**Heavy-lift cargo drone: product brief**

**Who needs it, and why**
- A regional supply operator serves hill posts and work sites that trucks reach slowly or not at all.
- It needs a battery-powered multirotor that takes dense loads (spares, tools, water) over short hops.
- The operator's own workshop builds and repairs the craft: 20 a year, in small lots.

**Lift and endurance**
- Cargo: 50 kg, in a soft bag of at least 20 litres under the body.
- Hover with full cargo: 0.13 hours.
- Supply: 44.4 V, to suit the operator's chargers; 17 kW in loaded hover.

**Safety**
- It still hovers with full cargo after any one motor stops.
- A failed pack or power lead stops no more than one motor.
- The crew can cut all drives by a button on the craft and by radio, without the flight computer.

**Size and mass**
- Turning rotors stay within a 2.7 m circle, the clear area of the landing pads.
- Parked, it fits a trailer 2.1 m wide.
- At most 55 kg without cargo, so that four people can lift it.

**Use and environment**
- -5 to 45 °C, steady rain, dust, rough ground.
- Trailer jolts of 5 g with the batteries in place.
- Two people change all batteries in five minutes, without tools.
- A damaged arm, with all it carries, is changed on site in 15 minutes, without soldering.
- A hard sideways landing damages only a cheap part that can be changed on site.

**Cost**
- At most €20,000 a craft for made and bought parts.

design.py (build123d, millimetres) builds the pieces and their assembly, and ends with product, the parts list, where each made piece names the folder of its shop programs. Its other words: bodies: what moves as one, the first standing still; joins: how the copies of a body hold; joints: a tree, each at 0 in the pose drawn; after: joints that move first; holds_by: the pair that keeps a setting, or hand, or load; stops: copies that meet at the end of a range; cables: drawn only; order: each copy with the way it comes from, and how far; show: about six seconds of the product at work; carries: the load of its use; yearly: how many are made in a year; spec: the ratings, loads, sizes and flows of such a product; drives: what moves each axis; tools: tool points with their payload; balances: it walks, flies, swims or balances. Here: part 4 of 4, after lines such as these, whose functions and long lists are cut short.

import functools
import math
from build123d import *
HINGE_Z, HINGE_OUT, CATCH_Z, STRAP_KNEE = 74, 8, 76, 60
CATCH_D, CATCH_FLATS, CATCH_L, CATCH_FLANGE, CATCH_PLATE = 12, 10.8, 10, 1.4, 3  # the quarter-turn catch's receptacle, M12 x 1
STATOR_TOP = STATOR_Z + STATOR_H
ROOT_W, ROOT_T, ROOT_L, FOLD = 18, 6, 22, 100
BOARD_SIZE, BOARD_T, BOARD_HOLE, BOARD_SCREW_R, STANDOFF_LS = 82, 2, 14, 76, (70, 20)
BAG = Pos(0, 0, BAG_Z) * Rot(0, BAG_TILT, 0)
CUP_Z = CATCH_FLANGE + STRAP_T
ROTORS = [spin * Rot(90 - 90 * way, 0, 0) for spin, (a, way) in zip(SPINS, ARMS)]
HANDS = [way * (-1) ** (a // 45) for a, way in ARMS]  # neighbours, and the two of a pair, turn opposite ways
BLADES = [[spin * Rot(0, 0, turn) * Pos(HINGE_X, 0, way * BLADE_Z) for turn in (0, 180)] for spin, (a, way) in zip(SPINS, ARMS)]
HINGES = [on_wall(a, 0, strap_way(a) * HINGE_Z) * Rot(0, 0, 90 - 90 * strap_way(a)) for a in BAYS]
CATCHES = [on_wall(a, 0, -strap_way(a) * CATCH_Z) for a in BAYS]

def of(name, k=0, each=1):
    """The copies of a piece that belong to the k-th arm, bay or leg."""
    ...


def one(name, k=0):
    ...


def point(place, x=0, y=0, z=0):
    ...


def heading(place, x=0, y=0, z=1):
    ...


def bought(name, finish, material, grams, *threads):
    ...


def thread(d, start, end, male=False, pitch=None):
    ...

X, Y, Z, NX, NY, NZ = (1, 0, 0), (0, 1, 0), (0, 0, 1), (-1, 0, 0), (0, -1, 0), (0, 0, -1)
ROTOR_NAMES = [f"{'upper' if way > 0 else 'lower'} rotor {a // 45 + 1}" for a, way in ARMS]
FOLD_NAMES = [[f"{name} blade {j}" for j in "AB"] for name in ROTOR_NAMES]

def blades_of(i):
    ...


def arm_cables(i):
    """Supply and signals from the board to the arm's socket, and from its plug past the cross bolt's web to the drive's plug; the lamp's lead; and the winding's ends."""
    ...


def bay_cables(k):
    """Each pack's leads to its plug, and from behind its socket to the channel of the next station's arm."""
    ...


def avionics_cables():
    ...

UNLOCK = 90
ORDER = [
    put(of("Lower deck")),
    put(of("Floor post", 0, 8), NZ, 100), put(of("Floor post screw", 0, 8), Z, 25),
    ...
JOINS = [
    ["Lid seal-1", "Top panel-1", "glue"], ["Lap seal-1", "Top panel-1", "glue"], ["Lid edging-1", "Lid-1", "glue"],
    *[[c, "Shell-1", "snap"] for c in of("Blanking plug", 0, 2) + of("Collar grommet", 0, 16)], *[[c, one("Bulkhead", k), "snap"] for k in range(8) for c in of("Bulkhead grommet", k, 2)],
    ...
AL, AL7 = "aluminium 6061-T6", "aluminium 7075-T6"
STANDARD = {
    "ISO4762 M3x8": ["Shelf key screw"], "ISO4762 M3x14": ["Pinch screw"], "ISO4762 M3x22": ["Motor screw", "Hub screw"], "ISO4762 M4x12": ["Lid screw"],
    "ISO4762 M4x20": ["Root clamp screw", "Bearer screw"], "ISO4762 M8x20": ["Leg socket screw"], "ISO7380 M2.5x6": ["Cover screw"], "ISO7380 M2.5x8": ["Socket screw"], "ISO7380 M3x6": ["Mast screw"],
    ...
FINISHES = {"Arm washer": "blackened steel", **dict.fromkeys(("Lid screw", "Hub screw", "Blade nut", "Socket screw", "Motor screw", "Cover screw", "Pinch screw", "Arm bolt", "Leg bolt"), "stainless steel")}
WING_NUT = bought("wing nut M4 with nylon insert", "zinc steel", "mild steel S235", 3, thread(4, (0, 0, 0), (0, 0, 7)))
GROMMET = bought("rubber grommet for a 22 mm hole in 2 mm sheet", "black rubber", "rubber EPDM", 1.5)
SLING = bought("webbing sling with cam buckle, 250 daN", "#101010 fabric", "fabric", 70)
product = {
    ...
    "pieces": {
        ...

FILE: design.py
        "Catch receptacle": bought("sealed quarter-turn receptacle M12x1 with flats, hardened", "blackened steel", "steel C45", 6, thread(CATCH_D, (0, 0, 0), (0, 0, -CATCH_L), True, 1)),
        "Catch nut": bought("panel nut M12x1", "brass", "brass C360", 1, thread(CATCH_D, (0, 0, 0), (0, 0, 2), pitch=1)),
        "Lid washer": bought("bonded sealing washer M4", "stainless steel", "stainless steel 304", 0.3),
        "Arm wing nut": WING_NUT,
        "Leg wing nut": WING_NUT,
        "Strap foam": bought("self-adhesive foam strip 14 x 6", "black foam", "foam", 1),
        "Riser grommet": GROMMET,
        "Bulkhead grommet": GROMMET,
        "Collar grommet": bought("membrane grommet M40 for a 3 mm wall", "#f7c20a rubber", "rubber EPDM", 1.5),
        "Short standoff": bought("hex standoff M3x20, male-female, aluminium", "aluminium", AL, 1.6, thread(3, (0, 0, 0), (0, 0, 8)), thread(3, (0, 0, STANDOFF_LS[1]), (0, 0, STANDOFF_LS[1] + 8), True)),

        "Long standoff": bought("hex standoff M3x70, female-female, aluminium", "aluminium", AL, 5.5, thread(3, (0, 0, 0), (0, 0, 8)), thread(3, (0, 0, STANDOFF_LS[0]), (0, 0, STANDOFF_LS[0] - 8))),
        "Cargo bag": bought("duffel bag 25 l, coated nylon", "#101010 fabric", "fabric", 550),
        "Near sling": SLING,
        "Far sling": SLING,
        "Rear sling": SLING,
        "Front sling": SLING,
        **{name: {"bought": size, **({"finish": FINISHES[name]} if name in FINISHES else {})} for size, names in STANDARD.items() for name in names},
    },
    "bodies": {
        "frame": ["Lower deck-1"],
        **{name: [c for piece, each in (("Motor bell", 1), ("Magnet ring", 1), ("Motor shaft", 1), ("Shaft washer", 1), ("Shaft screw", 1), ("Bearing inner ring", 2), ("Bearing spacer", 1),
                                        ("Rotor hub", 1), ("Hub plate", 1), ("Hub screw", 2), ("Blade bolt", 2), ("Blade nut", 2), ("Blade washer", 2), ("Blade spring washer", 2))
                  for c in of(piece, i, each)] for i, name in enumerate(ROTOR_NAMES)},
        **{f"strap {k + 1}": of("Bay strap", k) + of("Strap foam", k) + of("Catch cup", k) for k in range(8)},
        **{f"catch {k + 1}": of("Catch stud", k) for k in range(8)},
        **{name: [blade] for i in range(16) for name, blade in zip(FOLD_NAMES[i], blades_of(i))},
    },
    "joins": JOINS,
    "joints": [
        *[{"name": name, "type": "hinge", "on": "frame", "moves": name, "at": point(ROTORS[i], z=STATOR_TOP), "axis": [0, 0, HANDS[i]]} for i, name in enumerate(ROTOR_NAMES)],
        *[{"name": name, "type": "hinge", "on": ROTOR_NAMES[i], "moves": name, "at": point(BLADES[i][j]), "axis": [0, 0, 1], "range": [-FOLD, FOLD],
           "holds_by": [of("Blade spring washer", i, 2)[j], blades_of(i)[j]]} for i in range(16) for j, name in enumerate(FOLD_NAMES[i])],
        *[{"name": f"strap {k + 1}", "type": "hinge", "on": "frame", "moves": f"strap {k + 1}", "at": point(p, z=HINGE_OUT), "axis": heading(p, *NX), "range": [0, 180],
           "after": {f"catch {k + 1}": UNLOCK}, "holds_by": [one("Strap spring washer", 2 * k), one("Bay strap", k)]} for k, p in enumerate(HINGES)],
        *[{"name": f"catch {k + 1}", "type": "hinge", "on": f"strap {k + 1}", "moves": f"catch {k + 1}", "at": point(p, z=CUP_Z), "axis": heading(p), "range": [0, UNLOCK],
           "holds_by": [one("Catch stud", k), one("Catch cup", k)]} for k, p in enumerate(CATCHES)],
    ],
    "stops": [
        *[{"joint": name, "at": end, "between": [blade, one("Rotor hub", i)]} for i in range(16) for name, blade in zip(FOLD_NAMES[i], blades_of(i)) for end in (-FOLD, FOLD)],
        *[{"joint": f"strap {k + 1}", "at": end, "between": [one("Bay strap", k), one(stop, k)]} for k in range(8) for end, stop in ((0, "Catch receptacle"), (180, "Strap hinge"))],
        *[{"joint": f"catch {k + 1}", "at": end, "between": [one("Catch stud", k), one("Catch receptacle", k)]} for k in range(8) for end in (0, UNLOCK)],
    ],
    # Direct drive: 0.064 N m an ampere, 33 A rated and 52 A peak. With the lower rotors in the upper ones' wake, hovering with 50 kg takes 1.9 N m, at 4,450 rpm above and 4,900 below;
    #   5,500 rpm takes 2.9 N m at most, and lifts 1.4 times that weight, or 1.3 times with one motor stopped.
    "drives": [{"joint": name, "by": [one("Stator", i), one("Magnet ring", i)], "rated": 2.1, "peak": 3.3, "speed": 33000} for i, name in enumerate(ROTOR_NAMES)],
    "tools": [{"on": "Cargo bag-1", "at": point(BAG, z=110), "payload_kg": 50}],
    "carries": [{"on": ["Cargo bag-1"], "newtons": 490}],
    # Rails
    #   44.4 V, sixteen times, one for each motor and none joined to another: a pack > XT60 on the wall > 12 AWG > XT60 on the board > 60 A fuse > solid-state switch > XT60 > 12 AWG >
    #     60 A plug at the arm's root > 12 AWG in the tube > 60 A plug > controller. A bay's upper pack feeds the next upper arm through the upper board, its lower pack the lower arm through the lower.
    #     Hovering with 50 kg draws 24 A, for 7.8 minutes; full thrust draws 45 A, and the controller limits at 52 A. A switch takes 25 ms to close, so plugging in draws no spark.
    #   44.4 V, avionics: each board's eight rails feed two 2 A fused outlets through diodes.
    #   5 V 3 A, twice: an outlet on each board > two-core lead > 5 V regulator > the autopilot's two supply inputs, which feed the satellite receivers, the command radio and the pulse nodes.
    #     Each 5 V regulator also feeds one run loop.
    #   12 V 3 A: the upper board's second outlet > two-core lead > 12 V regulator > video radio and camera. The lower board's second outlet feeds the stop receiver.
    # Motors: each stator is plugged into its own sensorless controller (80 A), which also feeds the tip lamp; there are no brakes or encoders.
    # Signals: every controller has two command paths, which share no lead and no socket between the autopilot and its own arm's lead. It stops only when both are silent.
    #   CAN 1: autopilot > a lead to each board > a twisted pair in each arm. At 250 kbit/s it carries 200 commands a second and the controllers' volts and amperes, 60 % of its room;
    #     its stubs are 0.9 m each and 14.5 m in all, against the 11 m and 55 m that CiA 301 allows at that rate.
    #   Pulses: autopilot > CAN 2, which stays on the shelf > a node for each board > nine-core lead > a line of its own to each arm, behind a diode and fusible resistors.
    #     A crushed arm lead can silence CAN 1, but no other motor's pulses. The autopilot doesn't arm unless every controller reports both paths.
    #   Satellite receivers and radios plug into the autopilot.
    # Stop: a board's switches are open unless current flows in a run loop. There are two loops, each with its own supply, leads and sockets:
    #   5 V regulator > one pole of the arming button > the stop receiver's feed contact > an optical relay on each board > the receiver's return contact.
    #   The button, or the receiver's own hand-held transmitter, opens both loops without the autopilot; a lost plug or a broken or shorted core opens only its own, so one fault neither
    #   defeats the stop nor cuts the drives in flight. The receiver reads each optical relay back, and reports to its transmitter and to the autopilot, which disarms on a stop and doesn't arm on a fault.
    #   The tip lamps are behind the switches. The crew goes between the rotors, to the button or the packs, only with the stop confirmed and all sixteen lamps out.
    # Leads of several cores are each drawn as one cable, and signal plugs are left off
    "cables": [*[c for i in range(16) for c in arm_cables(i)], *[c for k in range(8) for c in bay_cables(k)], *avionics_cables()],
    "order": ORDER,
    "show": [
        {"move": {name: way * 85 for pair in FOLD_NAMES for name, way in zip(pair, (1, -1))}, "seconds": 1},
        {"move": {name: 0 for pair in FOLD_NAMES for name in pair}, "seconds": 1},
        {"move": {name: 360 for name in ROTOR_NAMES}, "seconds": 1.5},
        {"move": {name: 2160 for name in ROTOR_NAMES}, "seconds": 3, "steady": True},
    ],
    "spec": {"grams": 43700, "volts": 44.4, "watts": 17000, "run_hours": 0.13,
             "loads": [{"on": "Motor base-1", "newtons": 116, "way": [0, 0, 1]}]},
}
